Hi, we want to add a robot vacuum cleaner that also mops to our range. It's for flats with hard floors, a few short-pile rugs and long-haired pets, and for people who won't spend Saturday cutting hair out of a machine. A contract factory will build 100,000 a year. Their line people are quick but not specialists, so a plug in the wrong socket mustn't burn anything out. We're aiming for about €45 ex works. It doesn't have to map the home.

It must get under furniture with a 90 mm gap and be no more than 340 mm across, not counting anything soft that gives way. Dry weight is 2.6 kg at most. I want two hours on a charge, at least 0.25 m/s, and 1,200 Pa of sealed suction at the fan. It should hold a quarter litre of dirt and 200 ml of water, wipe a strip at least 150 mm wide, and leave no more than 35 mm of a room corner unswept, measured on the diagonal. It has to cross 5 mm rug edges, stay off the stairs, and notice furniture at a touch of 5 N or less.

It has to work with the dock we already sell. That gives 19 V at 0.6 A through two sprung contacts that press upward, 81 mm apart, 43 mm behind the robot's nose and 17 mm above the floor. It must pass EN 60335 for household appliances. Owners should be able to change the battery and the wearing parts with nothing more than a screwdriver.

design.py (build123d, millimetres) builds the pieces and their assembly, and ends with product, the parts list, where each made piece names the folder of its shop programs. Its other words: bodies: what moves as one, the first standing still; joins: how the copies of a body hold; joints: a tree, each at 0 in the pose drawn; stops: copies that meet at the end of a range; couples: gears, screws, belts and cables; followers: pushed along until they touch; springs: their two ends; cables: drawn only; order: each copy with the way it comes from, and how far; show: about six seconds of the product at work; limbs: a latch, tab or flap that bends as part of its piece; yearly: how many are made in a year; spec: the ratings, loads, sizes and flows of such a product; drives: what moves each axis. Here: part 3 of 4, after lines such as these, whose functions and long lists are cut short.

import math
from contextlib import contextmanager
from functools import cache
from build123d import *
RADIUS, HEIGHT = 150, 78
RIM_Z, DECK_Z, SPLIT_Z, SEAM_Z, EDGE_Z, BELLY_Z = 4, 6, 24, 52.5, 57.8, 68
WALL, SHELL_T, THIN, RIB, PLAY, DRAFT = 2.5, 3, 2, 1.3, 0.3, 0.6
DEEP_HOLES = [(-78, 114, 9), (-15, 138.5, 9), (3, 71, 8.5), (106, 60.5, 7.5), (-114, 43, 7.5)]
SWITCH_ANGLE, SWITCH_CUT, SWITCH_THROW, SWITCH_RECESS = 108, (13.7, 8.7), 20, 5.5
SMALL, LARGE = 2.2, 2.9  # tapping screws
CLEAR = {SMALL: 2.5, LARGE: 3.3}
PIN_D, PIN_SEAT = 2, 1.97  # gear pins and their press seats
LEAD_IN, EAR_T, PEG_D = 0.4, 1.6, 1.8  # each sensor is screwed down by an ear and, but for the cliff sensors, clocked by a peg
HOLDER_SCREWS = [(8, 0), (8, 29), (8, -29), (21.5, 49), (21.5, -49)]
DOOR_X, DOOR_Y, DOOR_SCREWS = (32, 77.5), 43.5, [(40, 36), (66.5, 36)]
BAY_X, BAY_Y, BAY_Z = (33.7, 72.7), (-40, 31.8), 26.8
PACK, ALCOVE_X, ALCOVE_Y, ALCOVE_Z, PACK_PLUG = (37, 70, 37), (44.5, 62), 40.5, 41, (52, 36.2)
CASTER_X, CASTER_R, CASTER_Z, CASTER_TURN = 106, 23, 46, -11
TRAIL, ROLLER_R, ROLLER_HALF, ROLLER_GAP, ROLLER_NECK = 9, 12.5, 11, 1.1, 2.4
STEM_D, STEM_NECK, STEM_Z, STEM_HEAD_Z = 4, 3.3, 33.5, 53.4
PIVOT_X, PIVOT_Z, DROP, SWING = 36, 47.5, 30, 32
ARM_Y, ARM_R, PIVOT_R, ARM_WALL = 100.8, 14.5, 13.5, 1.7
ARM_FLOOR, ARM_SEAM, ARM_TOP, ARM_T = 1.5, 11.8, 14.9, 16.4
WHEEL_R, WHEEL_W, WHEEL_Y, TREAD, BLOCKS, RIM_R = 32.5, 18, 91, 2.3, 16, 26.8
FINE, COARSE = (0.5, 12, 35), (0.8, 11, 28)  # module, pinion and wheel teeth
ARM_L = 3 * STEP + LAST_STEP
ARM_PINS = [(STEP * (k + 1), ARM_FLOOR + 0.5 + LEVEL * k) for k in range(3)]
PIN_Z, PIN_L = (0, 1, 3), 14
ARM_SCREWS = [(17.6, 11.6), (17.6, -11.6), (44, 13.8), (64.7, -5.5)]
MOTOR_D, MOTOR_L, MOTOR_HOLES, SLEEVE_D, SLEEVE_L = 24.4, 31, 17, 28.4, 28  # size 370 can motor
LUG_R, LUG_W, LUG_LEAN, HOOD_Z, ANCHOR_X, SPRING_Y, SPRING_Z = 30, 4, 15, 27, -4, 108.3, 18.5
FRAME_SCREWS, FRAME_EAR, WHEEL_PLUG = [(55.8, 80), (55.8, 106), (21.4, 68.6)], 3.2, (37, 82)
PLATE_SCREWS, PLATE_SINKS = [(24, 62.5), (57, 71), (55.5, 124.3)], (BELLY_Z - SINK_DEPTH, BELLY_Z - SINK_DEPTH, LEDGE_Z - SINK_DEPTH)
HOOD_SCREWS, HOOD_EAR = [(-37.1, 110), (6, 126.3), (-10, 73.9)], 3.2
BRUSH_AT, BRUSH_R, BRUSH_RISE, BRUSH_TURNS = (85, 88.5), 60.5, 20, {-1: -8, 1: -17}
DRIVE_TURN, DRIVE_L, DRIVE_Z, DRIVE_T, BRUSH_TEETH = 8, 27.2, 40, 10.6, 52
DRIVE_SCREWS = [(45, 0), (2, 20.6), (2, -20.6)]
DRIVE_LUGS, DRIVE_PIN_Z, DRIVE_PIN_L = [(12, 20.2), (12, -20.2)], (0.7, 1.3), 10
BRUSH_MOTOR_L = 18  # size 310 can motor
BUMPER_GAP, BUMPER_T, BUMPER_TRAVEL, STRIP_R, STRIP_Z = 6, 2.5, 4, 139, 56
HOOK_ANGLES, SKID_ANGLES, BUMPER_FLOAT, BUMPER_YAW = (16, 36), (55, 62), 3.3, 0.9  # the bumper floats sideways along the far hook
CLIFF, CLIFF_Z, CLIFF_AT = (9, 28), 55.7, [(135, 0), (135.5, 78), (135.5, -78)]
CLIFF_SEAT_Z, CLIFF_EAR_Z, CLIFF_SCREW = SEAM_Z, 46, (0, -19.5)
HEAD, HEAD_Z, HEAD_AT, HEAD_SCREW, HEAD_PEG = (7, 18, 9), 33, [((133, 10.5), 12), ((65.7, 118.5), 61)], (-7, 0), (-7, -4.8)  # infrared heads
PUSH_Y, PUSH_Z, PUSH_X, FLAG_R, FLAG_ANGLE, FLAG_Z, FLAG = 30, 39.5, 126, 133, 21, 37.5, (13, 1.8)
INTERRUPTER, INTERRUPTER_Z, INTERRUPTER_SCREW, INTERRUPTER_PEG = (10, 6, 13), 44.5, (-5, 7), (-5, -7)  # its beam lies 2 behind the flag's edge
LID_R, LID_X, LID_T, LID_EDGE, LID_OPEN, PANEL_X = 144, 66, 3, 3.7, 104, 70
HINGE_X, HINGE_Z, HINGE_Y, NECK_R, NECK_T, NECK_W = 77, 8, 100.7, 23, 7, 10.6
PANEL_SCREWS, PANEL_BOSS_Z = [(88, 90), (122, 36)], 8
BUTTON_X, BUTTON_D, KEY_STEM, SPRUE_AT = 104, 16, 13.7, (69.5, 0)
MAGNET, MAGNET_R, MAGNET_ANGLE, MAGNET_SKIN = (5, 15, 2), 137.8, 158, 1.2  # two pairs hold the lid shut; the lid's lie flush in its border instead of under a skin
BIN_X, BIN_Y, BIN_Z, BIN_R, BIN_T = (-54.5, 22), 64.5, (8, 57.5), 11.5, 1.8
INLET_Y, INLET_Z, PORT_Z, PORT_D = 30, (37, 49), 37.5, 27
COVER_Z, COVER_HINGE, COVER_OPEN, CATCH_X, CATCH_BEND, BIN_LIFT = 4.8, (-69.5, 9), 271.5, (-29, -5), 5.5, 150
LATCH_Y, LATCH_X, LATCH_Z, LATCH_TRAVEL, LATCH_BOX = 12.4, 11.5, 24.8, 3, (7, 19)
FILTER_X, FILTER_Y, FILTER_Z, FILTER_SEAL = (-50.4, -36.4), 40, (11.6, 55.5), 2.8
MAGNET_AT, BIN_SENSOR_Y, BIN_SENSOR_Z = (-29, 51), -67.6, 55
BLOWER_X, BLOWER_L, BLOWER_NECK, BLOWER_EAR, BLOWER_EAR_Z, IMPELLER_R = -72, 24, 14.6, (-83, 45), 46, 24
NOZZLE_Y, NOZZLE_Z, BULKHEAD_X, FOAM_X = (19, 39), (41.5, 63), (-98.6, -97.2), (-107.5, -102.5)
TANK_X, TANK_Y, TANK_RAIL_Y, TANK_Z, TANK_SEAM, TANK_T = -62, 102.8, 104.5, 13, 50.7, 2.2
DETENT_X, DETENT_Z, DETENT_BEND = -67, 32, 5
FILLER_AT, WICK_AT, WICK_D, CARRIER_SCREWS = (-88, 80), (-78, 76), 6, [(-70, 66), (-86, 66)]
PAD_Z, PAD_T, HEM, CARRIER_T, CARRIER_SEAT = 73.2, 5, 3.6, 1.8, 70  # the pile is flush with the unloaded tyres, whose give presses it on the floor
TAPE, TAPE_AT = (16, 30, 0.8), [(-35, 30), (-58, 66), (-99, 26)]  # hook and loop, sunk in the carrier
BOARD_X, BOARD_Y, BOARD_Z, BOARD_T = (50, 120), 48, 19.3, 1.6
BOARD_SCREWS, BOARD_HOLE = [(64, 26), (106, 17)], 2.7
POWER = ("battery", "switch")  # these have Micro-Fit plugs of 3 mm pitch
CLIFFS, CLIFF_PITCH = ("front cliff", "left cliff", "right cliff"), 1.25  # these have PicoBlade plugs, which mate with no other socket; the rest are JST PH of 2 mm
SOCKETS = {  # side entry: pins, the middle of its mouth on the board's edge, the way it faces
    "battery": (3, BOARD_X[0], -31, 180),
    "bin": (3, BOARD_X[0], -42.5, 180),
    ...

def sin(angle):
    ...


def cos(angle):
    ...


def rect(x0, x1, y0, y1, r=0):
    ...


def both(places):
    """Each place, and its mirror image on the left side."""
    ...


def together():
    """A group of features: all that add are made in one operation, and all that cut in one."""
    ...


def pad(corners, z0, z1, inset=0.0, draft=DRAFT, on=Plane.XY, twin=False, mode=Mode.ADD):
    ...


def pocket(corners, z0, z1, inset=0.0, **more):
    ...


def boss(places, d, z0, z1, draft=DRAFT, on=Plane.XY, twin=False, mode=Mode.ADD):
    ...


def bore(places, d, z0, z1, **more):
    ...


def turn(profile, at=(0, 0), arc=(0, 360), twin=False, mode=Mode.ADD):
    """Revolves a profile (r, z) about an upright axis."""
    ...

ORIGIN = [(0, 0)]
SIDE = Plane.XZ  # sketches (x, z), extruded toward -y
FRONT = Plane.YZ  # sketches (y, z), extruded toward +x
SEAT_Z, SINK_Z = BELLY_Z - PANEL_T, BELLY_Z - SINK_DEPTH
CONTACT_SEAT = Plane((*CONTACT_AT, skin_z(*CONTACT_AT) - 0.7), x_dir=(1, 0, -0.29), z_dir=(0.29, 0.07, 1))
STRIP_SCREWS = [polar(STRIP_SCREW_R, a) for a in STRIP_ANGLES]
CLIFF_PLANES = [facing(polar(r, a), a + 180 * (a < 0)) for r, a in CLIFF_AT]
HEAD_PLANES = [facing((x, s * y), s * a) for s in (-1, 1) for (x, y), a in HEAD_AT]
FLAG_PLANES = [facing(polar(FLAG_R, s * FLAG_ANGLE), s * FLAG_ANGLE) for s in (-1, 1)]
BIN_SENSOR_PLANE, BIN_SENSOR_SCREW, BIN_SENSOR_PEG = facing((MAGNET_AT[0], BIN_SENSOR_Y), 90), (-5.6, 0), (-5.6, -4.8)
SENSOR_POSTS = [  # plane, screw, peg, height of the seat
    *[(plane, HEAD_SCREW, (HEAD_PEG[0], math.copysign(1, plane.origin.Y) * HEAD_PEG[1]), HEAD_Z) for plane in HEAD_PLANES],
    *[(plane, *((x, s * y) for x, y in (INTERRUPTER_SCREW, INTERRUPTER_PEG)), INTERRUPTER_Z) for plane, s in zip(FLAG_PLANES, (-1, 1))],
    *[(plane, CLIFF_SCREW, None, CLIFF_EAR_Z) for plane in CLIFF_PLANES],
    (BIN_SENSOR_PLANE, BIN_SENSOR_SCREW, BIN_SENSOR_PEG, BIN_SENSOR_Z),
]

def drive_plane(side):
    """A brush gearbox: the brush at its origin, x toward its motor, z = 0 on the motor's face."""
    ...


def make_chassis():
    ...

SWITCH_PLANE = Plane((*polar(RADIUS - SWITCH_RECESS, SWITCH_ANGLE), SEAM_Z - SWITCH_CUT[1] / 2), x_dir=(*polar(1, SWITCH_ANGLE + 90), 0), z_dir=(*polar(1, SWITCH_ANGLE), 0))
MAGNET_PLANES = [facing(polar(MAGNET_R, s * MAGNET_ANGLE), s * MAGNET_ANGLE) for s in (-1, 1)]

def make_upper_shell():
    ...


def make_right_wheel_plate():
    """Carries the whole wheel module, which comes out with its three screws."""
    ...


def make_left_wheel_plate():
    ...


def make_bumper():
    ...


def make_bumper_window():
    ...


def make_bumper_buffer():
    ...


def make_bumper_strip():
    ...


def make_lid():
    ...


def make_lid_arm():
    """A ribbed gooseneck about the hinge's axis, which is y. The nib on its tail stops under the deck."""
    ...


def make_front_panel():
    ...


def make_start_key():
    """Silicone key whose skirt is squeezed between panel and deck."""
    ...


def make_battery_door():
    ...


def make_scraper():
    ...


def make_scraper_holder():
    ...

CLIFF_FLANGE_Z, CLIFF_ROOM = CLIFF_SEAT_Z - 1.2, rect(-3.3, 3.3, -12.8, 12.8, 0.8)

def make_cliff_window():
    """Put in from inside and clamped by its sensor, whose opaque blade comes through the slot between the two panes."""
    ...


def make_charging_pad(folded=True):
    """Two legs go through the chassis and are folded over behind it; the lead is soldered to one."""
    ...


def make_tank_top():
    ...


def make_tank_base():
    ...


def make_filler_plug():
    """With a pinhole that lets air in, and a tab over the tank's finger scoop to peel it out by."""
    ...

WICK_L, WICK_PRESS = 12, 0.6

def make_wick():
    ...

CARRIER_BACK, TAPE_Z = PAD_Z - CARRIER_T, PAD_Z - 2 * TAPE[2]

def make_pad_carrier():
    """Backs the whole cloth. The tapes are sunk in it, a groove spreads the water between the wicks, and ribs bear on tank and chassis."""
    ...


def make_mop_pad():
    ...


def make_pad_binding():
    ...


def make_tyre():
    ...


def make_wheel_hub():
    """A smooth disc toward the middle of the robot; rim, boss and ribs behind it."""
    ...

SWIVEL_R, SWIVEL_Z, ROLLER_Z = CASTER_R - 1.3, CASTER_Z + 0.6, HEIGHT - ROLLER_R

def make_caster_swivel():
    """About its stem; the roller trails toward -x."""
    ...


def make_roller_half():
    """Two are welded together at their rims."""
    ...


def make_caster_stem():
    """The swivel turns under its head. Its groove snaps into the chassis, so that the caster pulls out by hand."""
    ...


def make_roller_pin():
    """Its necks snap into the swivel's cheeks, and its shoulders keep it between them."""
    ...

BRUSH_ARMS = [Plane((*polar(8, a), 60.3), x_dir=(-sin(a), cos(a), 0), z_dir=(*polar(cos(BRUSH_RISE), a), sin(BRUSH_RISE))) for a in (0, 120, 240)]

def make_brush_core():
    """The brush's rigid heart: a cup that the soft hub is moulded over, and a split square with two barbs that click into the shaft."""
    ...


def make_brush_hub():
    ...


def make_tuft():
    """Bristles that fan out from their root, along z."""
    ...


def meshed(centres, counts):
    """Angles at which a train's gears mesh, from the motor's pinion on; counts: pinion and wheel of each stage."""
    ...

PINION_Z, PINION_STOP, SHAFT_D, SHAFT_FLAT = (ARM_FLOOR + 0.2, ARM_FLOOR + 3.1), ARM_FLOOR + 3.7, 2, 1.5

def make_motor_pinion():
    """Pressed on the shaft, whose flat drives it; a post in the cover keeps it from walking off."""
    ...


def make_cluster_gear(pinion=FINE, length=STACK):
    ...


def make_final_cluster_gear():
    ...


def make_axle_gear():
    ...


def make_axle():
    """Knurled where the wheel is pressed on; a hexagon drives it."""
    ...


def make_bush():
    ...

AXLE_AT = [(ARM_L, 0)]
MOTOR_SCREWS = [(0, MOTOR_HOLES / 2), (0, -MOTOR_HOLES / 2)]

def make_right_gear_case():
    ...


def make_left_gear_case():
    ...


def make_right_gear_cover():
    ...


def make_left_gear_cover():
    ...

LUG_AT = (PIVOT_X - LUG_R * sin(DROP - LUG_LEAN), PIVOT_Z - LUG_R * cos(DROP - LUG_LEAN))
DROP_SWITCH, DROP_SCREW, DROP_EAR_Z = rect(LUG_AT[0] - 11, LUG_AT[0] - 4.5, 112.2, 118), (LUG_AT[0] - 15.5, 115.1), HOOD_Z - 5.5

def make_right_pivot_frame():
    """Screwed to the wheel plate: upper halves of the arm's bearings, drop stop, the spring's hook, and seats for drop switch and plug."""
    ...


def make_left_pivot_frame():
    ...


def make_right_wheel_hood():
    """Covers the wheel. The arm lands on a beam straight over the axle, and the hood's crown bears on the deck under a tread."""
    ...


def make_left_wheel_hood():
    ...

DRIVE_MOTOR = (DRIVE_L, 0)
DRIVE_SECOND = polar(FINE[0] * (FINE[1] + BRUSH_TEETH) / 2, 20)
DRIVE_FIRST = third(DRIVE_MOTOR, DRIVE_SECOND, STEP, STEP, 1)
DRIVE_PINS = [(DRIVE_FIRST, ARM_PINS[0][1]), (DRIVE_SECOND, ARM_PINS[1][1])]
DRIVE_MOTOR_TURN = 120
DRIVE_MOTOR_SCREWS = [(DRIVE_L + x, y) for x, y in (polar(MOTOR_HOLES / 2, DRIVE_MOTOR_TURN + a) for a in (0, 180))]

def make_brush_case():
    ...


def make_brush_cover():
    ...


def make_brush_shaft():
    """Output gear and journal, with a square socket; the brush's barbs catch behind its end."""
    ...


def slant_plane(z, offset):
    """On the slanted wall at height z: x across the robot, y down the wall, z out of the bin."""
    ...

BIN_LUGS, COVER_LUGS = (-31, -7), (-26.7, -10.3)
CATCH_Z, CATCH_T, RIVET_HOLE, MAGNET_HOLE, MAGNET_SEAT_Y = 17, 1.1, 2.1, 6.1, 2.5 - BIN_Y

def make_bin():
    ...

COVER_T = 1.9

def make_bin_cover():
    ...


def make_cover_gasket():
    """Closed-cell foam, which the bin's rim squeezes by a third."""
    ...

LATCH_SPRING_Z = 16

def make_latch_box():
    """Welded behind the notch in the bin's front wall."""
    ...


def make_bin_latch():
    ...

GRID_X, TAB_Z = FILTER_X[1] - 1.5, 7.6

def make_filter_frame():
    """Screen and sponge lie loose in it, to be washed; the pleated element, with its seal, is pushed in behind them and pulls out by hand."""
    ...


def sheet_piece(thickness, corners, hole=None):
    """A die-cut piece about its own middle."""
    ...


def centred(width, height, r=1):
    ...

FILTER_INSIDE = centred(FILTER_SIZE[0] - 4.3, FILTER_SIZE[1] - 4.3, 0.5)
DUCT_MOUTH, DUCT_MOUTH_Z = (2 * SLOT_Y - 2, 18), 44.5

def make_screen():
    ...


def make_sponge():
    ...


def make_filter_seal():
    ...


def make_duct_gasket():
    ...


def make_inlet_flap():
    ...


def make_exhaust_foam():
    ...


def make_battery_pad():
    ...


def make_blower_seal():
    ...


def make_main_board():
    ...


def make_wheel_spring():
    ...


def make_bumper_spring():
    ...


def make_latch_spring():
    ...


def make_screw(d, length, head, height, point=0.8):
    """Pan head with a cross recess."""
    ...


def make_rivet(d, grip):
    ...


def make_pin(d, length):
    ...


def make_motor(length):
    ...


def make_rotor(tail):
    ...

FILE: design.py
def make_encoder_board():
    with BuildPart() as board:
        boss(ORIGIN, 22, 0, -1.2, draft=0)
        pad(rect(6.4, 8.4, -1.5, 1.5), -1.2, -2.7, draft=0)  # Hall sensor
        bore(ORIGIN, 4, 0, -1.2, draft=0)
    return board.part


def make_encoder_magnet():
    with BuildPart() as magnet:
        Cylinder(6, 2.5, align=(Align.CENTER, Align.CENTER, Align.MAX))
        Hole(SHAFT_D / 2 - 0.02)
    return magnet.part


def make_blower():
    """About z, which points forward; x lies along the robot's y. The air gathers behind the impeller, round the motor, and leaves rearward by a nozzle."""
    r, (y0, y1), (z0, z1) = IMPELLER_R + 3.6, NOZZLE_Y, (z - PORT_Z for z in NOZZLE_Z)
    scroll = [(-r - 3, -r, r - 0.2), (r - 0.6, -r, r - 1), (r - 0.6, z0), (y1, z0), (y1, r), (-r - 3, r, r - 0.2)]
    nozzle, end = rect(y0, y1, z0, z1), BULKHEAD_X[0] - 0.6 - BLOWER_X
    ear_z, ear = BLOWER_EAR[0] - BLOWER_X, BLOWER_EAR_Z - PORT_Z
    with BuildPart() as blower:
        with together():
            pad(scroll, 0, -BLOWER_L, draft=0)
            pad(nozzle, -BLOWER_L, end, draft=0)
            boss(ORIGIN, 30, 0, BLOWER_NECK, draft=0)
            pad(rect(-BLOWER_EAR[1] - 4, BLOWER_EAR[1] + 4, ear_z - 4, ear_z + 4, 3.9), THIN - ear, -ear, draft=0, on=SIDE)
        with together():
            pocket(scroll, -1.5, 1.5 - BLOWER_L, 1.5, draft=0)
            pocket(nozzle, 2 - BLOWER_L, end, 1.5, draft=0)
        boss(ORIGIN, 28, -11.5, 1 - BLOWER_L, draft=0)  # motor
        with together():
            bore(ORIGIN, PORT_D, BLOWER_NECK, -2, draft=0)
            bore(ORIGIN, 3.04, -11, 1 - BLOWER_L, draft=0)
            bore([(side * BLOWER_EAR[1], ear_z) for side in (1, -1)], CLEAR[LARGE], 0, -20, draft=0, on=SIDE)
    return blower.part


def make_impeller():
    """45 m/s at the tips at 18000 rpm: 0.6 x 1.2 x 45 x 45 = 1460 Pa at shut-off."""
    with BuildPart() as impeller:
        turn([(0, 1.2 - BLOWER_L), (1.5, 1.2 - BLOWER_L), (1.5, -11), (IMPELLER_R, -11), (IMPELLER_R, -9.8), (8, -9.5, 6), (3, -5), (0, -5)])
        with BuildSketch(Plane.XY.offset(-10)):
            with PolarLocations(IMPELLER_R - 7, 9):
                Rectangle(15, 1, rotation=40)
        extrude(amount=7)
        turn([(13.5, -2.2), (IMPELLER_R, -2.2), (IMPELLER_R, -3.4), (13.5, -3.4)])
    return impeller.part


def make_block(x, y, z, r=0.5):
    return sheet_piece(z, centred(x, y, r))


def make_battery():
    with BuildPart() as pack:
        pad(centred(PACK[0], PACK[2], 9.2), -PACK[1] / 2, PACK[1] / 2, draft=0, on=SIDE)
    return pack.part


def make_pleated_filter():
    (x0, y0, _), _, (x1, y1, _), _ = FILTER_INSIDE
    folds = [(x0 + 1 + (x1 - x0 - 2) * k / 36, 0.3 + 6.9 * (k % 2)) for k in range(37)]
    with BuildPart() as pleats:
        pad(FILTER_INSIDE, 0, 8, -0.15, draft=0)
        pocket(FILTER_INSIDE, 0, 8, 2, draft=0)
        pad(folds + [(x, z + 0.7) for x, z in reversed(folds)], y0 + 1, y1 - 1, draft=0, on=SIDE)
    return pleats.part


PLUNGER_TRAVEL = 2


def ear(corners, holes, z):
    """The flat ear of a bought sensor, seated at z, with holes for a screw and for pegs."""
    pad(corners, z, z - EAR_T, draft=0)
    for k, hole in enumerate(holes):
        bore([hole], PEG_D + 0.1 if k else CLEAR[SMALL], z, z - EAR_T, draft=0)


def make_drop_switch():
    (x, y), back = DROP_SCREW, DROP_SWITCH[0][0]
    with BuildPart() as switch:
        pad(DROP_SWITCH, HOOD_Z, HOOD_Z - 12.8, draft=0)
        ear(rect(x - 2.6, back + 1, y - 2.6, y + 2.6, 0.5), [DROP_SCREW], DROP_EAR_Z)
        pocket(rect(113, 116, LUG_AT[1] - 0.65, LUG_AT[1] + 0.65), back + 7, back + 1, draft=0, on=FRONT)
    return switch.part


def make_plunger():
    with BuildPart() as plunger:
        pad(rect(113.05, 115.95, LUG_AT[1] - 0.6, LUG_AT[1] + 0.6), LUG_AT[0] - LUG_W / 2, DROP_SWITCH[0][0] + 1.6, draft=0, on=FRONT)
    return plunger.part


def make_main_switch():
    """Rocker switch whose bezel and two ribs straddle the wall; z points outward."""
    with BuildPart() as switch:
        with together():
            pad(centred(15, 10.5), 0, 1.5, draft=0)
            pad(centred(*SWITCH_CUT, 0), 0, -11, draft=0)
            pad(centred(15, 5, 0), -2.5, -5, draft=0)
            for x in (-3.5, 3.5):
                pad(rect(x - 0.3, x + 0.3, -1.8, 1.8), -11, -14, draft=0)  # terminals
        pocket(centred(11.6, 7.2, 0), 1.5, -5.9, draft=0)
    return switch.part


def make_rocker():
    with BuildPart() as rocker:
        with BuildSketch(SIDE):
            Circle(5.75)
            Polygon((-7, 3.4), (0, 3.6), (7, 6), (7, 8), (-7, 8), align=None, mode=Mode.SUBTRACT)
        extrude(amount=3.55, both=True)
    return rocker.part


def make_interrupter():
    """Its slot lies level and opens toward +x, so that the flag may move any way in it."""
    (depth, width, height), (x, y) = INTERRUPTER, INTERRUPTER_SCREW
    with BuildPart() as sensor:
        pad(rect(-depth, 0, -width / 2, width / 2), INTERRUPTER_Z, INTERRUPTER_Z - height, draft=0)
        pad(rect(x - 2.6, x + 2.6, -y - 2.6, y + 2.6, 2.5), INTERRUPTER_Z, INTERRUPTER_Z - EAR_T, draft=0)
        with together():
            pocket(rect(-6.5, 1, -width, width), FLAG_Z - 2.5, FLAG_Z + 2.5, draft=0)
            bore([INTERRUPTER_SCREW], CLEAR[SMALL], INTERRUPTER_Z, INTERRUPTER_Z - EAR_T, draft=0, twin=True)
    return sensor.part


def make_cliff_sensor():
    """Emitter and receiver lean toward each other in two chambers of an opaque holder."""
    nose = CLIFF_Z - 1.3
    with BuildPart() as sensor:
        with together():
            pad(rect(-3, 3, -15.5, 15.5, 0.5), CLIFF_EAR_Z - EAR_T, CLIFF_FLANGE_Z, draft=0)
            pad(CLIFF_ROOM, CLIFF_FLANGE_Z, nose, 0.15, draft=0)
            pad(rect(-3.1, 3.1, -0.6, 0.6), nose, CLIFF_Z, draft=0)
        ear(rect(-2.8, 2.8, CLIFF_SCREW[1] - 2.8, -14, 2), [CLIFF_SCREW], CLIFF_EAR_Z)
        pocket(rect(-2.2, 2.2, 1.2, 11.5), nose, CLIFF_EAR_Z + 1.5, draft=0, twin=True)
        boss(ORIGIN, 3, -1, 4, draft=0, on=Plane((0, 7, CLIFF_EAR_Z + 1.5), x_dir=(1, 0, 0), z_dir=(0, -sin(20), cos(20))), twin=True)
    return sensor.part


def make_infrared_head():
    (depth, width, height), z = HEAD, HEAD_Z - HEAD[2] / 2
    with BuildPart() as head:
        pad(centred(depth, width), HEAD_Z, HEAD_Z - height, draft=0)
        ear(rect(HEAD_SCREW[0] - 2.6, 0, -7, 7, 2), [HEAD_SCREW, *both([HEAD_PEG])], HEAD_Z)
        with together():
            for y0, y1 in ((-8, -3.8), (-2.8, 2.8), (3.8, 8)):
                pocket(rect(y0, y1, z - 3, z + 3), depth / 2, -2, draft=0, on=FRONT)
        boss([(y, z) for y in (-5.9, 0, 5.9)], 3, -2, 1, draft=0, on=FRONT)
    return head.part


def make_bin_sensor():
    """Its Hall switch faces +x."""
    with BuildPart() as sensor:
        pad(rect(-2.5, 0, -4, 4), BIN_SENSOR_Z, BIN_SENSOR_Z - 8, draft=0)
        ear(rect(BIN_SENSOR_SCREW[0] - 2.6, -1, -7, 3.5, 1), [BIN_SENSOR_SCREW, BIN_SENSOR_PEG], BIN_SENSOR_Z)
    return sensor.part


POWER_PLUG, PACK_PLUG_L, CLIFF_PLUG, CLIFF_SOCKET_H = 7, 14, 1, 3.5


def make_socket(pins):
    """The mouth is at x = 0 and faces +x. Socket and keyed plug are one solid."""
    with BuildPart() as socket:
        pad(rect(-7.6, 0, -pins - 0.95, pins + 0.95), 0, 4.8, draft=0)
        pad(rect(0, 2, -pins - 0.9, pins + 0.9), 0.3, 4.5, draft=0)
        pocket(rect(-3, 1, -0.6, 0.6), 4.2, 4.8, draft=0)
    return socket.part


def make_cliff_socket():
    """PicoBlade header with its keyed plug, as one solid, simplified. The mouth is at x = 0 and faces +x."""
    half = CLIFF_PITCH + 1.5
    with BuildPart() as socket, together():
        pad(rect(-5.5, 0, -half, half), 0, CLIFF_SOCKET_H, draft=0)
        pad(rect(0, CLIFF_PLUG, 0.1 - half, half - 0.1), 0.2, CLIFF_SOCKET_H - 0.1, draft=0)
    return socket.part


def make_power_socket(pins):
    """Micro-Fit header with its latched plug, as one solid, simplified. The mouth is at x = 0 and faces +x."""
    half = 1.5 * pins + 0.4
    with BuildPart() as socket, together():
        pad(rect(-9.9, 0, -half - 1.4, half + 1.4), 0, 4.6, draft=0)
        pad(rect(0, POWER_PLUG, -half, half), 0.2, 4.6, draft=0)
        pad(rect(-3, POWER_PLUG - 1, -1.7, 1.7), 4.6, 7, draft=0)
    return socket.part


def make_pack_socket():
    """Micro-Fit panel plug with the battery's mate in it, as one solid, simplified. Its flange lies on z = 0, and two barbed ears catch behind the panel."""
    with BuildPart() as socket, together():
        pad(centred(8.4, 4.6, 0), -7, PACK_PLUG_L, draft=0)
        pad(centred(13, 5.6), 0, 1.2, draft=0)
        for s in (1, -1):
            pad([(s * x, z) for x, z in ((4.8, 0), (5.6, 0), (5.6, -THIN - 0.05), (6.2, -THIN - 0.1), (5.5, -7), (4.8, -7))], -2, 2, draft=0, on=SIDE)
    return socket.part


# Places. Of each pair the first is the left one.
SIDES = {"left": -1, "right": 1}
UP, DOWN, AHEAD, BEHIND = (0, 0, 1), (0, 0, -1), (1, 0, 0), (-1, 0, 0)
FLIP = Rot(180, 0, 0)
ARMS = [Plane((PIVOT_X, s * ARM_Y, PIVOT_Z), x_dir=(-cos(DROP), 0, sin(DROP)), z_dir=(0, s, 0)).location for s in SIDES.values()]
DRIVES = [drive_plane(s).location for s in SIDES.values()]
BRUSHES = [Pos(BRUSH_AT[0], s * BRUSH_AT[1]) * Rot(0, 0, BRUSH_TURNS[s]) for s in SIDES.values()]
SWIVEL = Pos(CASTER_X, 0) * Rot(0, 0, CASTER_TURN)
ROLLER = SWIVEL * Pos(-TRAIL, 0, ROLLER_Z) * Rot(90, 0, 0)
BLOWER = Pos(BLOWER_X, 0, PORT_Z) * FRONT.location
FLAP = slant_plane(sum(INLET_Z) / 2 - 0.5, -BIN_T - 0.5).location
FILTER_AT = Pos(0, 0, sum(FILTER_Z) / 2) * FRONT.location
SEATS = [Plane(Vector(o.X, s * o.Y, o.Z), x_dir=CONTACT_SEAT.x_dir, z_dir=(n.X, s * n.Y, n.Z)) for s in SIDES.values() for o, n in [(CONTACT_SEAT.origin, CONTACT_SEAT.z_dir)]]
PACK_SOCKET = Pos(*PACK_PLUG, ALCOVE_Z)
WHEEL_PLUGS = [Pos(WHEEL_PLUG[0], s * WHEEL_PLUG[1], HOOD_Z) * Rot(0, 0, -90 * s) * FLIP for s in SIDES.values()]
WHEEL_COUNTS = [FINE[1:]] * 3 + [COARSE[1:]]
WHEEL_MESH = meshed([(0, 0), *((x, 0) for x, _ in ARM_PINS), *AXLE_AT], WHEEL_COUNTS)
BRUSH_COUNTS = [FINE[1:]] * 2 + [(FINE[1], BRUSH_TEETH)]


def brush_mesh(side):
    """The same train, turned until the shaft's square lies as the brush does."""
    angles = meshed([DRIVE_MOTOR, DRIVE_FIRST, DRIVE_SECOND, (0, 0)], BRUSH_COUNTS)
    x = drive_plane(side).x_dir
    lag = BRUSH_TURNS[side] - math.degrees(math.atan2(x.Y, x.X)) - angles[-1]
    for k in (3, 2, 1, 0):
        angles[k] += lag
        lag *= -BRUSH_COUNTS[k - 1][1] / BRUSH_COUNTS[k - 1][0]
    return angles


BRUSH_MESH = [brush_mesh(s) for s in SIDES.values()]


def at(place, x=0, y=0, z=0):
    return tuple(round(v, 3) for v in (place * Pos(x, y, z)).position)


def pair(places):
    return [(p[0], s * p[1]) for s in SIDES.values() for p in places]


if __name__ == "__main__":
    small_screw, plate_screw, long_screw = (make_screw(SMALL, length, 4.2, 1.83) for length in (6.5, 9.5, 13))
    large_screw = make_screw(LARGE, 9.5, 5.5, 2.41)
    motor_screw, pinion, cluster, final_cluster, bush = make_screw(2, 4, 4, 1.6, 0.12), make_motor_pinion(), make_cluster_gear(), make_final_cluster_gear(), make_bush()
    wheel_motor, wheel_rotor, encoder, magnet = make_motor(MOTOR_L), make_rotor(MOTOR_L + 6), make_encoder_board(), make_encoder_magnet()
    brush_motor, brush_rotor, brush_case, brush_cover, brush_shaft = make_motor(BRUSH_MOTOR_L), make_rotor(BRUSH_MOTOR_L), make_brush_case(), make_brush_cover(), make_brush_shaft()
    axle, axle_gear, wheel_hub, tyre, brush_hub, tuft = make_axle(), make_axle_gear(), make_wheel_hub(), make_tyre(), make_brush_hub(), make_tuft()
    gear_pin, brush_pin, switch, plunger = make_pin(PIN_D, PIN_L), make_pin(PIN_D, DRIVE_PIN_L), make_drop_switch(), make_plunger()
    wheel_spring, bumper_spring, lid_arm, roller_half, contact = make_wheel_spring(), make_bumper_spring(), make_lid_arm(), make_roller_half(), make_charging_pad()
    cliff_window, cliff_sensor, interrupter, infrared_head, wick = make_cliff_window(), make_cliff_sensor(), make_interrupter(), make_infrared_head(), make_wick()
    hook_tape, loop_tape, lid_magnet, brush_core = make_block(*TAPE), make_block(*TAPE), make_block(*MAGNET), make_brush_core()
    socket, cliff_socket = {pins: make_socket(pins) for pins in range(2, 7)}, make_cliff_socket()
    on_board = {use: Pos(x, y, BOARD_Z - BOARD_T) * Rot(0, 0, way) * FLIP for use, (_, x, y, way) in SOCKETS.items()}
    sockets = lambda count: [on_board[use] * socket[count] for use in SOCKETS if SOCKETS[use][0] == count and use not in POWER + CLIFFS]
    wheel_z = WHEEL_Y - ARM_Y
    switches = [Pos(0, -(DROP_SWITCH[0][1] + DROP_SWITCH[2][1])), Pos()]
    assembly = Compound(children=[
        Location() * make_chassis(),  # Chassis-1
        Location() * make_upper_shell(),  # Upper shell-1
        Location() * make_front_panel(),  # Front panel-1
        Pos(BUTTON_X, 0) * make_start_key(),  # Start key-1
        Location() * make_lid(),  # Lid-1
        *[Pos(HINGE_X, s * HINGE_Y, HINGE_Z) * lid_arm for s in SIDES.values()],  # Lid arm
        *[plane.location * Pos(0, 0, LID_EDGE - MAGNET[2]) * lid_magnet for plane in MAGNET_PLANES],  # Lid magnet
        *[plane.location * Pos(0, 0, DECK_Z + MAGNET_SKIN) * lid_magnet for plane in MAGNET_PLANES],  # Deck magnet
        *[Pos(x, y, SPLIT_Z + THIN) * large_screw for x, y in pair(DEEP_HOLES)],  # Shell screw
        *[Pos(x, y, PANEL_BOSS_Z + THIN) * small_screw for x, y in pair(PANEL_SCREWS)],  # Panel screw
        SWITCH_PLANE.location * make_main_switch(),  # Main switch-1
        SWITCH_PLANE.location * make_rocker(),  # Switch rocker-1
        Location() * make_bumper(),  # Bumper-1
        Location() * make_bumper_window(),  # Bumper window-1
        Location() * make_bumper_buffer(),  # Bumper buffer-1
        Location() * make_bumper_strip(),  # Bumper strip-1
        *[Pos(x, y, SEAM_Z + 1.8) * small_screw for x, y in pair(STRIP_SCREWS)],  # Strip screw
        *[Pos(PUSH_X, s * PUSH_Y, PUSH_Z) * FRONT.location * bumper_spring for s in SIDES.values()],  # Bumper spring
        *[plane.location * interrupter for plane in FLAG_PLANES],  # Bumper sensor
        *[plane.location * infrared_head for plane in HEAD_PLANES],  # Infrared head
        *[plane.location * cliff_window for plane in CLIFF_PLANES],  # Cliff window
        *[plane.location * cliff_sensor for plane in CLIFF_PLANES],  # Cliff sensor
        *[plane.location * Pos(*screw, z - EAR_T) * FLIP * small_screw for plane, screw, _, z in SENSOR_POSTS],  # Sensor screw
        *[seat.location * contact for seat in SEATS],  # Charging pad
        Location() * make_battery_door(),  # Battery door-1
        *[Pos(x, y, SINK_Z) * small_screw for x, y in DOOR_SCREWS],  # Door screw
        Pos(sum(BAY_X) / 2, sum(BAY_Y) / 2, BAY_Z + PACK[2] / 2) * make_battery(),  # Battery-1
        Pos(sum(BAY_X) / 2, sum(BAY_Y) / 2, SEAT_Z - 1.5) * make_battery_pad(),  # Battery pad-1
        PACK_SOCKET * make_pack_socket(),  # Pack socket-1
        Location() * make_scraper(),  # Scraper-1
        Location() * make_scraper_holder(),  # Scraper holder-1
        *[Pos(x, y, SINK_Z) * small_screw for x, y in HOLDER_SCREWS],  # Holder screw
        SWIVEL * make_caster_swivel(),  # Caster swivel-1
        Pos(CASTER_X, 0, STEM_HEAD_Z) * FLIP * make_caster_stem(),  # Caster stem-1
        *[ROLLER * half * roller_half for half in (Location(), FLIP)],  # Roller half
        ROLLER * make_roller_pin(),  # Roller pin-1
        Location() * make_left_wheel_plate(),  # Left wheel plate-1
        Location() * make_right_wheel_plate(),  # Right wheel plate-1
        *[Pos(x, y, z) * plate_screw for (x, y), z in zip(pair(PLATE_SCREWS), 2 * PLATE_SINKS)],  # Plate screw
        Location() * make_left_pivot_frame(),  # Left pivot frame-1
        Location() * make_right_pivot_frame(),  # Right pivot frame-1
        *[Pos(x, y, PIVOT_Z - FRAME_EAR) * FLIP * plate_screw for x, y in pair(FRAME_SCREWS)],  # Frame screw
        *[place * socket[6] for place in WHEEL_PLUGS],  # Wheel plug

        Location() * make_left_wheel_hood(),  # Left wheel hood-1
        Location() * make_right_wheel_hood(),  # Right wheel hood-1
        *[Pos(x, y, PIVOT_Z - HOOD_EAR) * FLIP * large_screw for x, y in pair(HOOD_SCREWS)],  # Hood screw
        ARMS[0] * make_left_gear_case(),  # Left gear case-1
        ARMS[1] * make_right_gear_case(),  # Right gear case-1
        ARMS[0] * make_left_gear_cover(),  # Left gear cover-1
        ARMS[1] * make_right_gear_cover(),  # Right gear cover-1
        *[arm * Pos(x, s * y, ARM_T) * long_screw for arm, s in zip(ARMS, SIDES.values()) for x, y in ARM_SCREWS],  # Arm screw
        *[arm * wheel_motor for arm in ARMS],  # Wheel motor
        *[arm * wheel_rotor for arm in ARMS],  # Wheel rotor
        *[arm * Pos(0, 0, -MOTOR_L - 1) * encoder for arm in ARMS],  # Encoder board
        *[arm * Pos(0, 0, -MOTOR_L - 3.5) * magnet for arm in ARMS],  # Encoder magnet
        *[arm * Pos(x, y, ARM_FLOOR) * motor_screw for arm in ARMS for x, y in MOTOR_SCREWS],  # Motor screw
        *[arm * Pos(0, 0, PINION_Z[0]) * pinion for arm in ARMS],  # Motor pinion
        *[arm * Pos(x, 0, z + 0.1) * gear_pin for arm in ARMS for (x, _), z in zip(ARM_PINS, PIN_Z)],  # Gear pin
        *[arm * Pos(x, 0, z) * Rot(0, 0, a) * cluster for arm in ARMS for (x, z), a in zip(ARM_PINS[:2], WHEEL_MESH[1:])],  # Cluster gear
        *[arm * Pos(ARM_PINS[2][0], 0, ARM_PINS[2][1]) * Rot(0, 0, WHEEL_MESH[3]) * final_cluster for arm in ARMS],  # Final cluster gear
        *[arm * Pos(ARM_L, 0) * Rot(0, 0, WHEEL_MESH[4]) * axle_gear for arm in ARMS],  # Axle gear
        *[arm * Pos(ARM_L, 0) * Rot(0, 0, WHEEL_MESH[4]) * axle for arm in ARMS],  # Axle
        *[arm * Pos(ARM_L, 0, z) * bush for arm in ARMS for z in (-1.5, ARM_TOP - 0.3)],  # Bush
        *[arm * Pos(ARM_L, 0, wheel_z) * wheel_hub for arm in ARMS],  # Wheel hub
        *[arm * Pos(ARM_L, 0, wheel_z) * tyre for arm in ARMS],  # Tyre
        *[Pos(ANCHOR_X - 2.2, s * SPRING_Y, SPRING_Z) * FRONT.location * wheel_spring for s in SIDES.values()],  # Wheel spring
        *[place * switch for place in switches],  # Drop switch
        *[place * plunger for place in switches],  # Switch plunger
        *[Pos(x, y, DROP_EAR_Z - EAR_T) * FLIP * small_screw for x, y in pair([DROP_SCREW])],  # Switch screw
        *[drive * brush_case for drive in DRIVES],  # Brush case
        *[drive * brush_cover for drive in DRIVES],  # Brush cover
        *[drive * Pos(x, y) * FLIP * large_screw for drive in DRIVES for x, y in DRIVE_SCREWS],  # Gearbox screw
        *[drive * Pos(x, y) * FLIP * small_screw for drive in DRIVES for x, y in DRIVE_LUGS],  # Lug screw
        *[drive * Pos(*DRIVE_MOTOR) * Rot(0, 0, DRIVE_MOTOR_TURN - 90) * brush_motor for drive in DRIVES],  # Brush motor
        *[drive * Pos(*DRIVE_MOTOR) * Rot(0, 0, mesh[0]) * brush_rotor for drive, mesh in zip(DRIVES, BRUSH_MESH)],  # Brush rotor
        *[drive * Pos(x, y, ARM_FLOOR) * motor_screw for drive in DRIVES for x, y in DRIVE_MOTOR_SCREWS],  # Motor screw
        *[drive * Pos(*DRIVE_MOTOR, PINION_Z[0]) * Rot(0, 0, mesh[0]) * pinion for drive, mesh in zip(DRIVES, BRUSH_MESH)],  # Motor pinion
        *[drive * Pos(*place, z + 0.05) * brush_pin for drive in DRIVES for (place, _), z in zip(DRIVE_PINS, DRIVE_PIN_Z)],  # Brush pin
        *[drive * Pos(*place, z) * Rot(0, 0, a) * cluster for drive, mesh in zip(DRIVES, BRUSH_MESH) for (place, z), a in zip(DRIVE_PINS, mesh[1:])],  # Cluster gear
        *[drive * Rot(0, 0, mesh[3]) * brush_shaft for drive, mesh in zip(DRIVES, BRUSH_MESH)],  # Brush shaft
        *[brush * brush_core for brush in BRUSHES],  # Brush core
        *[brush * brush_hub for brush in BRUSHES],  # Brush hub
        *[brush * plane.location * tuft for brush in BRUSHES for plane in BRUSH_ARMS],  # Tuft
        BLOWER * make_blower(),  # Blower-1
        BLOWER * make_impeller(),  # Impeller-1
        BLOWER * Pos(0, 0, BLOWER_NECK - 4.6) * make_blower_seal(),  # Blower seal-1
        *[Pos(x, y, BLOWER_EAR_Z - THIN) * FLIP * large_screw for x, y in pair([BLOWER_EAR])],  # Blower screw
        Pos(FOAM_X[0], 0, (DECK_Z + SHELL_T + BELLY_Z - WALL) / 2) * FRONT.location * make_exhaust_foam(),  # Exhaust foam-1
        slant_plane(DUCT_MOUTH_Z, -0.6).location * make_duct_gasket(),  # Duct gasket-1
        Location() * make_bin(),  # Bin-1
        Location() * make_bin_cover(),  # Bin cover-1
        Pos(0, 0, COVER_Z + COVER_T) * make_cover_gasket(),  # Cover gasket-1
        Pos(BIN_LUGS[1] + 4, *COVER_HINGE) * FRONT.location * make_rivet(2, 28),  # Cover pin-1
        Pos(MAGNET_AT[0], MAGNET_SEAT_Y, MAGNET_AT[1]) * SIDE.location * make_pin(6, 2),  # Bin magnet-1
        BIN_SENSOR_PLANE.location * make_bin_sensor(),  # Bin sensor-1
        Location() * make_latch_box(),  # Latch box-1
        Location() * make_bin_latch(),  # Bin latch-1
        Pos(LATCH_X - LATCH_TRAVEL, 0, LATCH_SPRING_Z) * FRONT.location * make_latch_spring(),  # Latch spring-1
        FLAP * make_inlet_flap(),  # Inlet flap-1
        Location() * make_filter_frame(),  # Filter frame-1
        Pos(GRID_X - 0.5) * FILTER_AT * make_screen(),  # Screen-1
        Pos(GRID_X - 4.5) * FILTER_AT * make_sponge(),  # Sponge-1
        Pos(FILTER_X[0]) * FILTER_AT * make_pleated_filter(),  # Pleated filter-1
        Pos(FILTER_X[0] - FILTER_SEAL) * FILTER_AT * make_filter_seal(),  # Filter seal-1
        Location() * make_tank_top(),  # Tank top-1
        Location() * make_tank_base(),  # Tank base-1
        Pos(*FILLER_AT, TANK_Z + 0.2) * make_filler_plug(),  # Filler plug-1
        *[Pos(x, y, PAD_Z + WICK_PRESS - WICK_L) * wick for x, y in pair([WICK_AT])],  # Wick
        Location() * make_pad_carrier(),  # Pad carrier-1
        *[Pos(x, y, CARRIER_SEAT) * small_screw for x, y in pair(CARRIER_SCREWS)],  # Carrier screw
        *[Pos(x, y, TAPE_Z) * hook_tape for x, y in pair(TAPE_AT)],  # Hook tape
        *[Pos(x, y, TAPE_Z + TAPE[2]) * loop_tape for x, y in pair(TAPE_AT)],  # Loop tape
        Pos(0, 0, PAD_Z) * make_mop_pad(),  # Mop pad-1
        Pos(0, 0, PAD_Z) * make_pad_binding(),  # Pad binding-1
        Pos(0, 0, BOARD_Z) * FLIP * make_main_board(),  # Main board-1
        *[Pos(x, y, BOARD_Z - BOARD_T) * FLIP * small_screw for x, y in pair(BOARD_SCREWS)],  # Board screw
        *sockets(2),  # Two pin socket
        *sockets(3),  # Three pin socket
        *sockets(4),  # Four pin socket
        *sockets(5),  # Five pin socket
        *sockets(6),  # Six pin socket
        *[on_board[use] * cliff_socket for use in CLIFFS],  # Cliff socket
        on_board["battery"] * make_power_socket(3),  # Battery socket-1
        on_board["switch"] * make_power_socket(2),  # Switch socket-1
    ])

BLACK, GLOSS, TEAL, GEAR, FOAM = "#2b2c30 plastic", "#0b0b0c plastic", "#12708f plastic", "#ece9df plastic", "#3a3a3c foam"
SCREWS = {"Shell screw": "2.9x9.5", "Hood screw": "2.9x9.5", "Gearbox screw": "2.9x9.5", "Blower screw": "2.9x9.5", "Plate screw": "2.2x9.5", "Frame screw": "2.2x9.5", "Arm screw": "2.2x13"}
SCREWS |= dict.fromkeys(("Panel screw", "Strip screw", "Door screw", "Holder screw", "Carrier screw", "Board screw", "Lug screw", "Sensor screw", "Switch screw"), "2.2x6.5")
MADE = {
    ("PC-ABS", BLACK): ["Upper shell", "Front panel", "Lid", "Lid arm"],
    ("ABS", BLACK): ["Chassis", "Bumper", "Bumper strip", "Battery door", "Scraper holder", "Left wheel plate", "Right wheel plate", "Left pivot frame", "Right pivot frame", "Left wheel hood", "Right wheel hood", "Brush case", "Brush cover", "Pad carrier"],
    ("ABS", GLOSS): ["Left gear case", "Right gear case", "Left gear cover", "Right gear cover", "Wheel hub", "Roller half"],
    ("PC", TEAL): ["Tank top", "Tank base"],
    ("PC", "clear"): ["Bin", "Bin cover", "Latch box"],
    ("ABS", "#25b4d4 plastic"): ["Bin latch", "Filter frame"],
    ("PC", "#111012 plastic"): ["Bumper window", "Cliff window"],
    ("acetal (POM)", GLOSS): ["Caster swivel", "Brush core"],
    ("acetal (POM)", GEAR): ["Motor pinion", "Cluster gear", "Final cluster gear", "Axle gear", "Brush shaft"],
    ("TPE", "#2e2d2e plastic"): ["Tyre", "Brush hub"],
    ("TPE", "black rubber"): ["Scraper"],
    ("silicone", "#c9ccd0 plastic"): ["Start key", "Filler plug"],
    ("foam", "#d8dadc foam"): ["Cover gasket"],
    ("rubber EPDM", "black rubber"): ["Blower seal", "Inlet flap"],
    ("foam", FOAM): ["Sponge", "Filter seal", "Duct gasket", "Exhaust foam", "Battery pad"],
    ("fabric", "#63806f fabric"): ["Mop pad"],
    ("fabric", "#e4e4e0 fabric"): ["Screen"],
    ("brass C260", "nickel"): ["Charging pad"],
    ("sintered bronze", "bronze"): ["Bush"],
    ("cold-heading steel C10C", "zinc steel"): ["Axle", "Caster stem", "Roller pin"],
    ("spring steel", "steel"): ["Wheel spring", "Bumper spring"],
    ("stainless steel 304", "steel"): ["Latch spring"],
}
MOTOR_THREADS = [{"male": False, "d": 2, "pitch": 0.4, "from": [x, y, 0], "to": [x, y, -3.5]} for x, y in MOTOR_SCREWS]
WHEEL_MOTOR, BRUSH_MOTOR = "DC motor size 370 with flatted shaft, 12 V 3 W, 5400 rpm", "DC motor size 310 with flatted shaft, 12 V 1 W, 5500 rpm"
BLOWER_UNIT, SWITCH = "brushless blower motor with impeller, scroll and driver, 14.4 V 12 W, 1400 Pa, 18000 rpm", "plunger detector switch, stroke 2.6 mm, closes after 0.7 mm, 30 V 0.1 A"
ROCKER, LID_MAGNET = "rocker switch KCD11, 250 V 3 A", "neodymium block magnet 15 x 5 x 2, N42, black epoxy coat"
SOCKET_WORDS = {2: "Two", 3: "Three", 4: "Four", 5: "Five", 6: "Six"}


def bought(name, material, finish, grams, **more):
    return {"bought": name, "material": material, "finish": finish, "grams": grams, **more}


PIECES = {name: {"folder": name.lower().replace(" ", "_"), "material": material, "finish": finish} for (material, finish), names in MADE.items() for name in names}
PIECES["Charging pad"]["set"] = True
PIECES |= {name: {"bought": "TAPPING " + size} for name, size in SCREWS.items()}
PIECES["Arm screw"]["finish"] = "blackened steel"
PIECES |= {name: {"bought": "ISO2338 " + size} for name, size in {"Gear pin": f"{PIN_D}x{PIN_L}", "Brush pin": f"{PIN_D}x{DRIVE_PIN_L}"}.items()}
PIECES |= {f"{word} pin socket": bought(f"JST PH socket S{pins}B-PH-K with plug PHR-{pins}, 2 A", "PA6", "#f1efe6 plastic", 0.15 * pins) for pins, word in SOCKET_WORDS.items()}
PIECES |= {f"{use.title()} socket": bought(f"Molex Micro-Fit header 43650-0{pins}00 with plug 43645-0{pins}00, 5 A", "PA6", GLOSS, 0.5 * pins) for use in POWER for pins in SOCKETS[use][:1]}
PIECES |= {
    "Main board": {"folder": "main_board", "material": "FR4", "finish": "green"},
    "Motor screw": {"bought": "ISO7045 M2x4"},  # with a locking patch
    "Cover pin": {"bought": "RIVET 2x28"},
    "Pack socket": bought("Molex Micro-Fit panel plug 43640-0300 with socket 43645-0300, 5 A", "PA6", GLOSS, 1.5),
    "Cliff socket": bought("Molex PicoBlade header 53048-0310 with plug 51021-0300, 1 A", "PA6", "#f1efe6 plastic", 0.2),
    "Wheel plug": bought("JST PH wire-to-wire socket with plug PHR-6, 2 A", "PA6", "#f1efe6 plastic", 0.9),
    "Wheel motor": bought(WHEEL_MOTOR, "steel", "zinc steel", 50, threads=MOTOR_THREADS),
    "Wheel rotor": bought(WHEEL_MOTOR, "steel", "steel", 1),
    "Encoder board": bought("Hall encoder board for a size 370 motor, 3.3 V", "FR4", "green", 1.5),
    "Encoder magnet": bought("plastic-bonded ferrite encoder disc 12 x 2.5, 14 poles", "ferrite", "#202020 plastic", 1.2),
    "Brush motor": bought(BRUSH_MOTOR, "steel", "zinc steel", 28, threads=MOTOR_THREADS),
    "Brush rotor": bought(BRUSH_MOTOR, "steel", "steel", 0.6),
    "Blower": bought(BLOWER_UNIT, "PBT-GF30", "#8d96a3 plastic", 95),
    "Impeller": bought(BLOWER_UNIT, "PBT-GF30", "#d8d8d8 plastic", 10),
    "Battery": bought("lithium-ion battery pack, four 18650 cells, 14.4 V 3500 mAh, with protection board and thermistor", "steel", "#1f63d6 plastic", 210),
    "Drop switch": bought(SWITCH, "PBT-GF30", GLOSS, 0.6),
    "Switch plunger": bought(SWITCH, "acetal (POM)", "#c0281e plastic", 0.05),
    "Main switch": bought(ROCKER, "PA6", GLOSS, 2),
    "Switch rocker": bought(ROCKER, "PA6", GLOSS, 0.6),
    "Bin magnet": bought("neodymium disc magnet 6 x 2", "steel", "nickel", 0.4),
    "Lid magnet": bought(LID_MAGNET, "steel", BLACK, 1.1),
    "Deck magnet": bought(LID_MAGNET, "steel", BLACK, 1.1),
    "Bin sensor": bought("Hall switch module with mounting ear, 3.3 V", "FR4", "green", 0.4),
    "Bumper sensor": bought("slotted photo interrupter 13 x 6 x 10 with mounting ears, gap 5 mm, 3.3 V", "PC", GLOSS, 1),
    "Cliff sensor": bought("infrared reflective sensor module in an opaque two-chamber holder, 3.3 V", "ABS", GLOSS, 1.5),
    "Infrared head": bought("infrared proximity sensor module with 38 kHz receiver, in an opaque holder, 3.3 V", "ABS", GLOSS, 1.3),
    "Bumper buffer": bought("self-adhesive rubber strip 4.5 x 0.8", "rubber EPDM", "black rubber", 2),
    "Tuft": bought("bristle tuft, nylon 0.2 x 54", "PA6", "#75767a plastic", 0.4, flexible=True),
    "Pleated filter": bought("pleated HEPA filter element 76 x 40 x 8", "card", "#f4f4f0 plastic", 5),
    "Wick": bought("felt wick 6 x 12", "felt", "#eeeeea fabric", 0.1),
    "Hook tape": bought("hook-and-loop tape 16 mm", "fabric", "#202020 fabric", 0.2),
    "Loop tape": bought("hook-and-loop tape 16 mm", "fabric", "#202020 fabric", 0.2),
    "Pad binding": bought("binding tape 12 mm", "fabric", "#a3a794 fabric", 2),
}


def copies(name, first, last=None):
    return [f"{name}-{k}" for k in range(first, (last or first) + 1)]


def share(name, each, k, skip=0):
    """The copies that belong to side k (1 left, 2 right)."""
    return copies(name, skip + each * (k - 1) + 1, skip + each * k)


def put(names, way=None, travel=30, **more):
    return {"put": names if isinstance(names, list) else [names], **({"from": way, "travel": travel} if way else {}), **more}


def group(name, *steps):
    return {"group": name, "steps": list(steps)}


def hinge(name, on, place, axis, **more):
    return {"name": name, "type": "hinge", "on": on, "moves": name, "at": place, "axis": axis, **more}


def slide(name, on, place, axis, travel, **more):
    return {"name": name, "type": "slide", "on": on, "moves": name, "at": place, "axis": axis, "range": [0, travel], **more}


SOCKET_PIECES = {use: f"{use.title()} socket" if use in POWER else "Cliff socket" if use in CLIFFS else f"{SOCKET_WORDS[pins]} pin socket" for use, (pins, *_) in SOCKETS.items()}
SOCKET_COPIES = {use: f"{piece}-{[u for u in SOCKETS if SOCKET_PIECES[u] == piece].index(use) + 1}" for use, piece in SOCKET_PIECES.items()}
FILTER_SET = ["Filter frame-1", "Screen-1", "Sponge-1", "Pleated filter-1", "Filter seal-1"]
ACROSS, ROLLER_AXIS = (0, -1, 0), (-sin(CASTER_TURN), cos(CASTER_TURN), 0)
BODIES = {
    "body": ["Chassis-1"],
    "lid": ["Lid-1", *copies("Lid arm", 1, 2), *copies("Lid magnet", 1, 2)],
    "bumper": ["Bumper-1", "Bumper window-1", "Bumper buffer-1", "Bumper strip-1", *copies("Strip screw", 1, 6)],
    "caster": ["Caster swivel-1", "Roller pin-1"],
    "roller": copies("Roller half", 1, 2),
    "impeller": ["Impeller-1"],
    "rocker": ["Switch rocker-1"],
    "bin": ["Bin-1", "Bin magnet-1", "Cover pin-1", "Latch box-1", "Latch spring-1", "Inlet flap-1", *FILTER_SET],
    "bin cover": ["Bin cover-1", "Cover gasket-1"],
    "bin latch": ["Bin latch-1"],
    "tank": ["Tank top-1", "Tank base-1", "Filler plug-1", *copies("Wick", 1, 2), "Pad carrier-1", *copies("Carrier screw", 1, 4), *copies("Hook tape", 1, 6), *copies("Loop tape", 1, 6), "Mop pad-1", "Pad binding-1"],
}
JOINTS = [
    hinge("lid", "body", (HINGE_X, 0, HINGE_Z), ACROSS, range=[0, LID_OPEN], holds_by="hand", lifted=True),
    {  # it floats: a push on one flank turns it as it gives, and trips the sensor of that side only
        "name": "bumper", "type": "turn-slide", "on": "body", "moves": "bumper", "at": (RADIUS, 0, PUSH_Z), "axis": BEHIND, "about": UP,
        "range": {"slide": [0, BUMPER_TRAVEL], "turn": [-BUMPER_YAW, BUMPER_YAW]}, "after": {"bumper.slide": BUMPER_TRAVEL / 2},
    },
    hinge("caster", "body", (CASTER_X, 0, CASTER_Z), UP),
    hinge("roller", "caster", at(ROLLER), (sin(CASTER_TURN), -cos(CASTER_TURN), 0)),
    hinge("impeller", "body", (BLOWER_X, 0, PORT_Z), AHEAD),
    hinge("rocker", "body", at(SWITCH_PLANE.location), UP, range=[0, SWITCH_THROW], holds_by=["Switch rocker-1", "Main switch-1"]),
    slide("bin", "body", (sum(BIN_X) / 2, 0, PORT_Z), DOWN, BIN_LIFT, comes_out=True, lifted=True, after={"lid": LID_OPEN, "bin latch": LATCH_TRAVEL}, holds_by=["Bin latch-1", "Upper shell-1"]),
    slide("bin latch", "bin", (BIN_X[1], 0, LATCH_SPRING_Z), BEHIND, LATCH_TRAVEL),
    hinge("bin cover", "bin", (BIN_LUGS[0] + 14, *COVER_HINGE), BEHIND, range=[0, COVER_OPEN], lifted=True, after={"lid": LID_OPEN, "bin latch": LATCH_TRAVEL, "bin": BIN_LIFT, "cover catch": CATCH_BEND}, holds_by=["Bin cover-1", "Bin-1"]),
    slide("tank", "body", (TANK_X, 0, TANK_SEAM), BEHIND, 80, comes_out=True, after={"left detent": DETENT_BEND, "right detent": DETENT_BEND}, holds_by=["Tank top-1", "Upper shell-1"]),
]
LIMBS = [
    {"name": "cover catch", "of": "Bin cover-1", "box": [[CATCH_X[0] - 1, BIN_Y, 7.5], [CATCH_X[1] + 1, BIN_Y + 4, CATCH_Z + 4]], "at": [CATCH_X[0], BIN_Y + 2, 7.5], "axis": BEHIND, "range": [0, CATCH_BEND]},
    {"name": "flap", "of": "Inlet flap-1", "box": [[-40, -6, -1], [40, 10, 2]], "at": at(FLAP, 0, -6), "axis": ACROSS, "range": [0, 50]},
]
STOPS = [
    {"joint": "lid", "at": 0, "between": ["Lid-1", "Upper shell-1"]},
    {"joint": "lid", "at": LID_OPEN, "between": ["Lid arm-1", "Upper shell-1"]},
    {"joint": "bin cover", "at": COVER_OPEN, "between": ["Bin cover-1", "Bin-1"]},
    {"joint": "bumper.slide", "at": 0, "between": ["Bumper strip-1", "Chassis-1"]},
    {"joint": "bumper.slide", "at": BUMPER_TRAVEL, "between": ["Bumper-1", "Upper shell-1"]},
    {"joint": "bin latch", "at": 0, "between": ["Bin latch-1", "Bin-1"]},
    {"joint": "bin latch", "at": LATCH_TRAVEL, "between": ["Bin latch-1", "Latch box-1"]},
]
JOINS = [  # the welds are ultrasonic; their energy directors, which melt away, are left out
    *[[f"Lid arm-{k}", "Lid-1", "weld"] for k in (1, 2)],
    ["Bumper window-1", "Bumper-1", "glue"],
    ["Bumper buffer-1", "Bumper-1", "glue"],
    *[[f"{magnet}-{k}", seat, "glue"] for magnet, seat in (("Lid magnet", "Lid-1"), ("Deck magnet", "Upper shell-1")) for k in (1, 2)],
    ["Battery pad-1", "Battery door-1", "glue"],
    ["Pack socket-1", "Chassis-1", "snap"],
    ["Caster stem-1", "Chassis-1", "snap"],
    ["Roller pin-1", "Caster swivel-1", "snap"],
    ["Roller half-1", "Roller half-2", "weld"],
    ["Blower seal-1", "Blower-1", "press"],
    ["Duct gasket-1", "Chassis-1", "glue"],
    ["Cover gasket-1", "Bin cover-1", "glue"],
    ["Latch box-1", "Bin-1", "weld"],
    ["Bin magnet-1", "Bin-1", "glue"],
    ["Inlet flap-1", "Bin-1", "glue"],
    ["Pleated filter-1", "Filter frame-1", "press"],  # a push fit by hand, on its card rim
    ["Filter seal-1", "Pleated filter-1", "glue"],
    ["Filter frame-1", "Bin-1", "press"],  # a push fit by hand: its foam seal presses it against the guides
    ["Tank base-1", "Tank top-1", "weld"],
    ["Filler plug-1", "Tank top-1", "press"],
    ["Pad binding-1", "Mop pad-1", "sew"],
    *[[socket, "Main board-1", "solder"] for socket in SOCKET_COPIES.values()],
]
SPRINGS = [{"copy": "Latch spring-1", "from": ["bin", (LATCH_X - LATCH_TRAVEL, 0, LATCH_SPRING_Z)], "to": ["bin latch", (BIN_X[1] - THIN, 0, LATCH_SPRING_Z)]}]
COUPLES, FOLLOWERS, MOTORS, SUBASSEMBLIES, FITTING = [], [], [], [], []
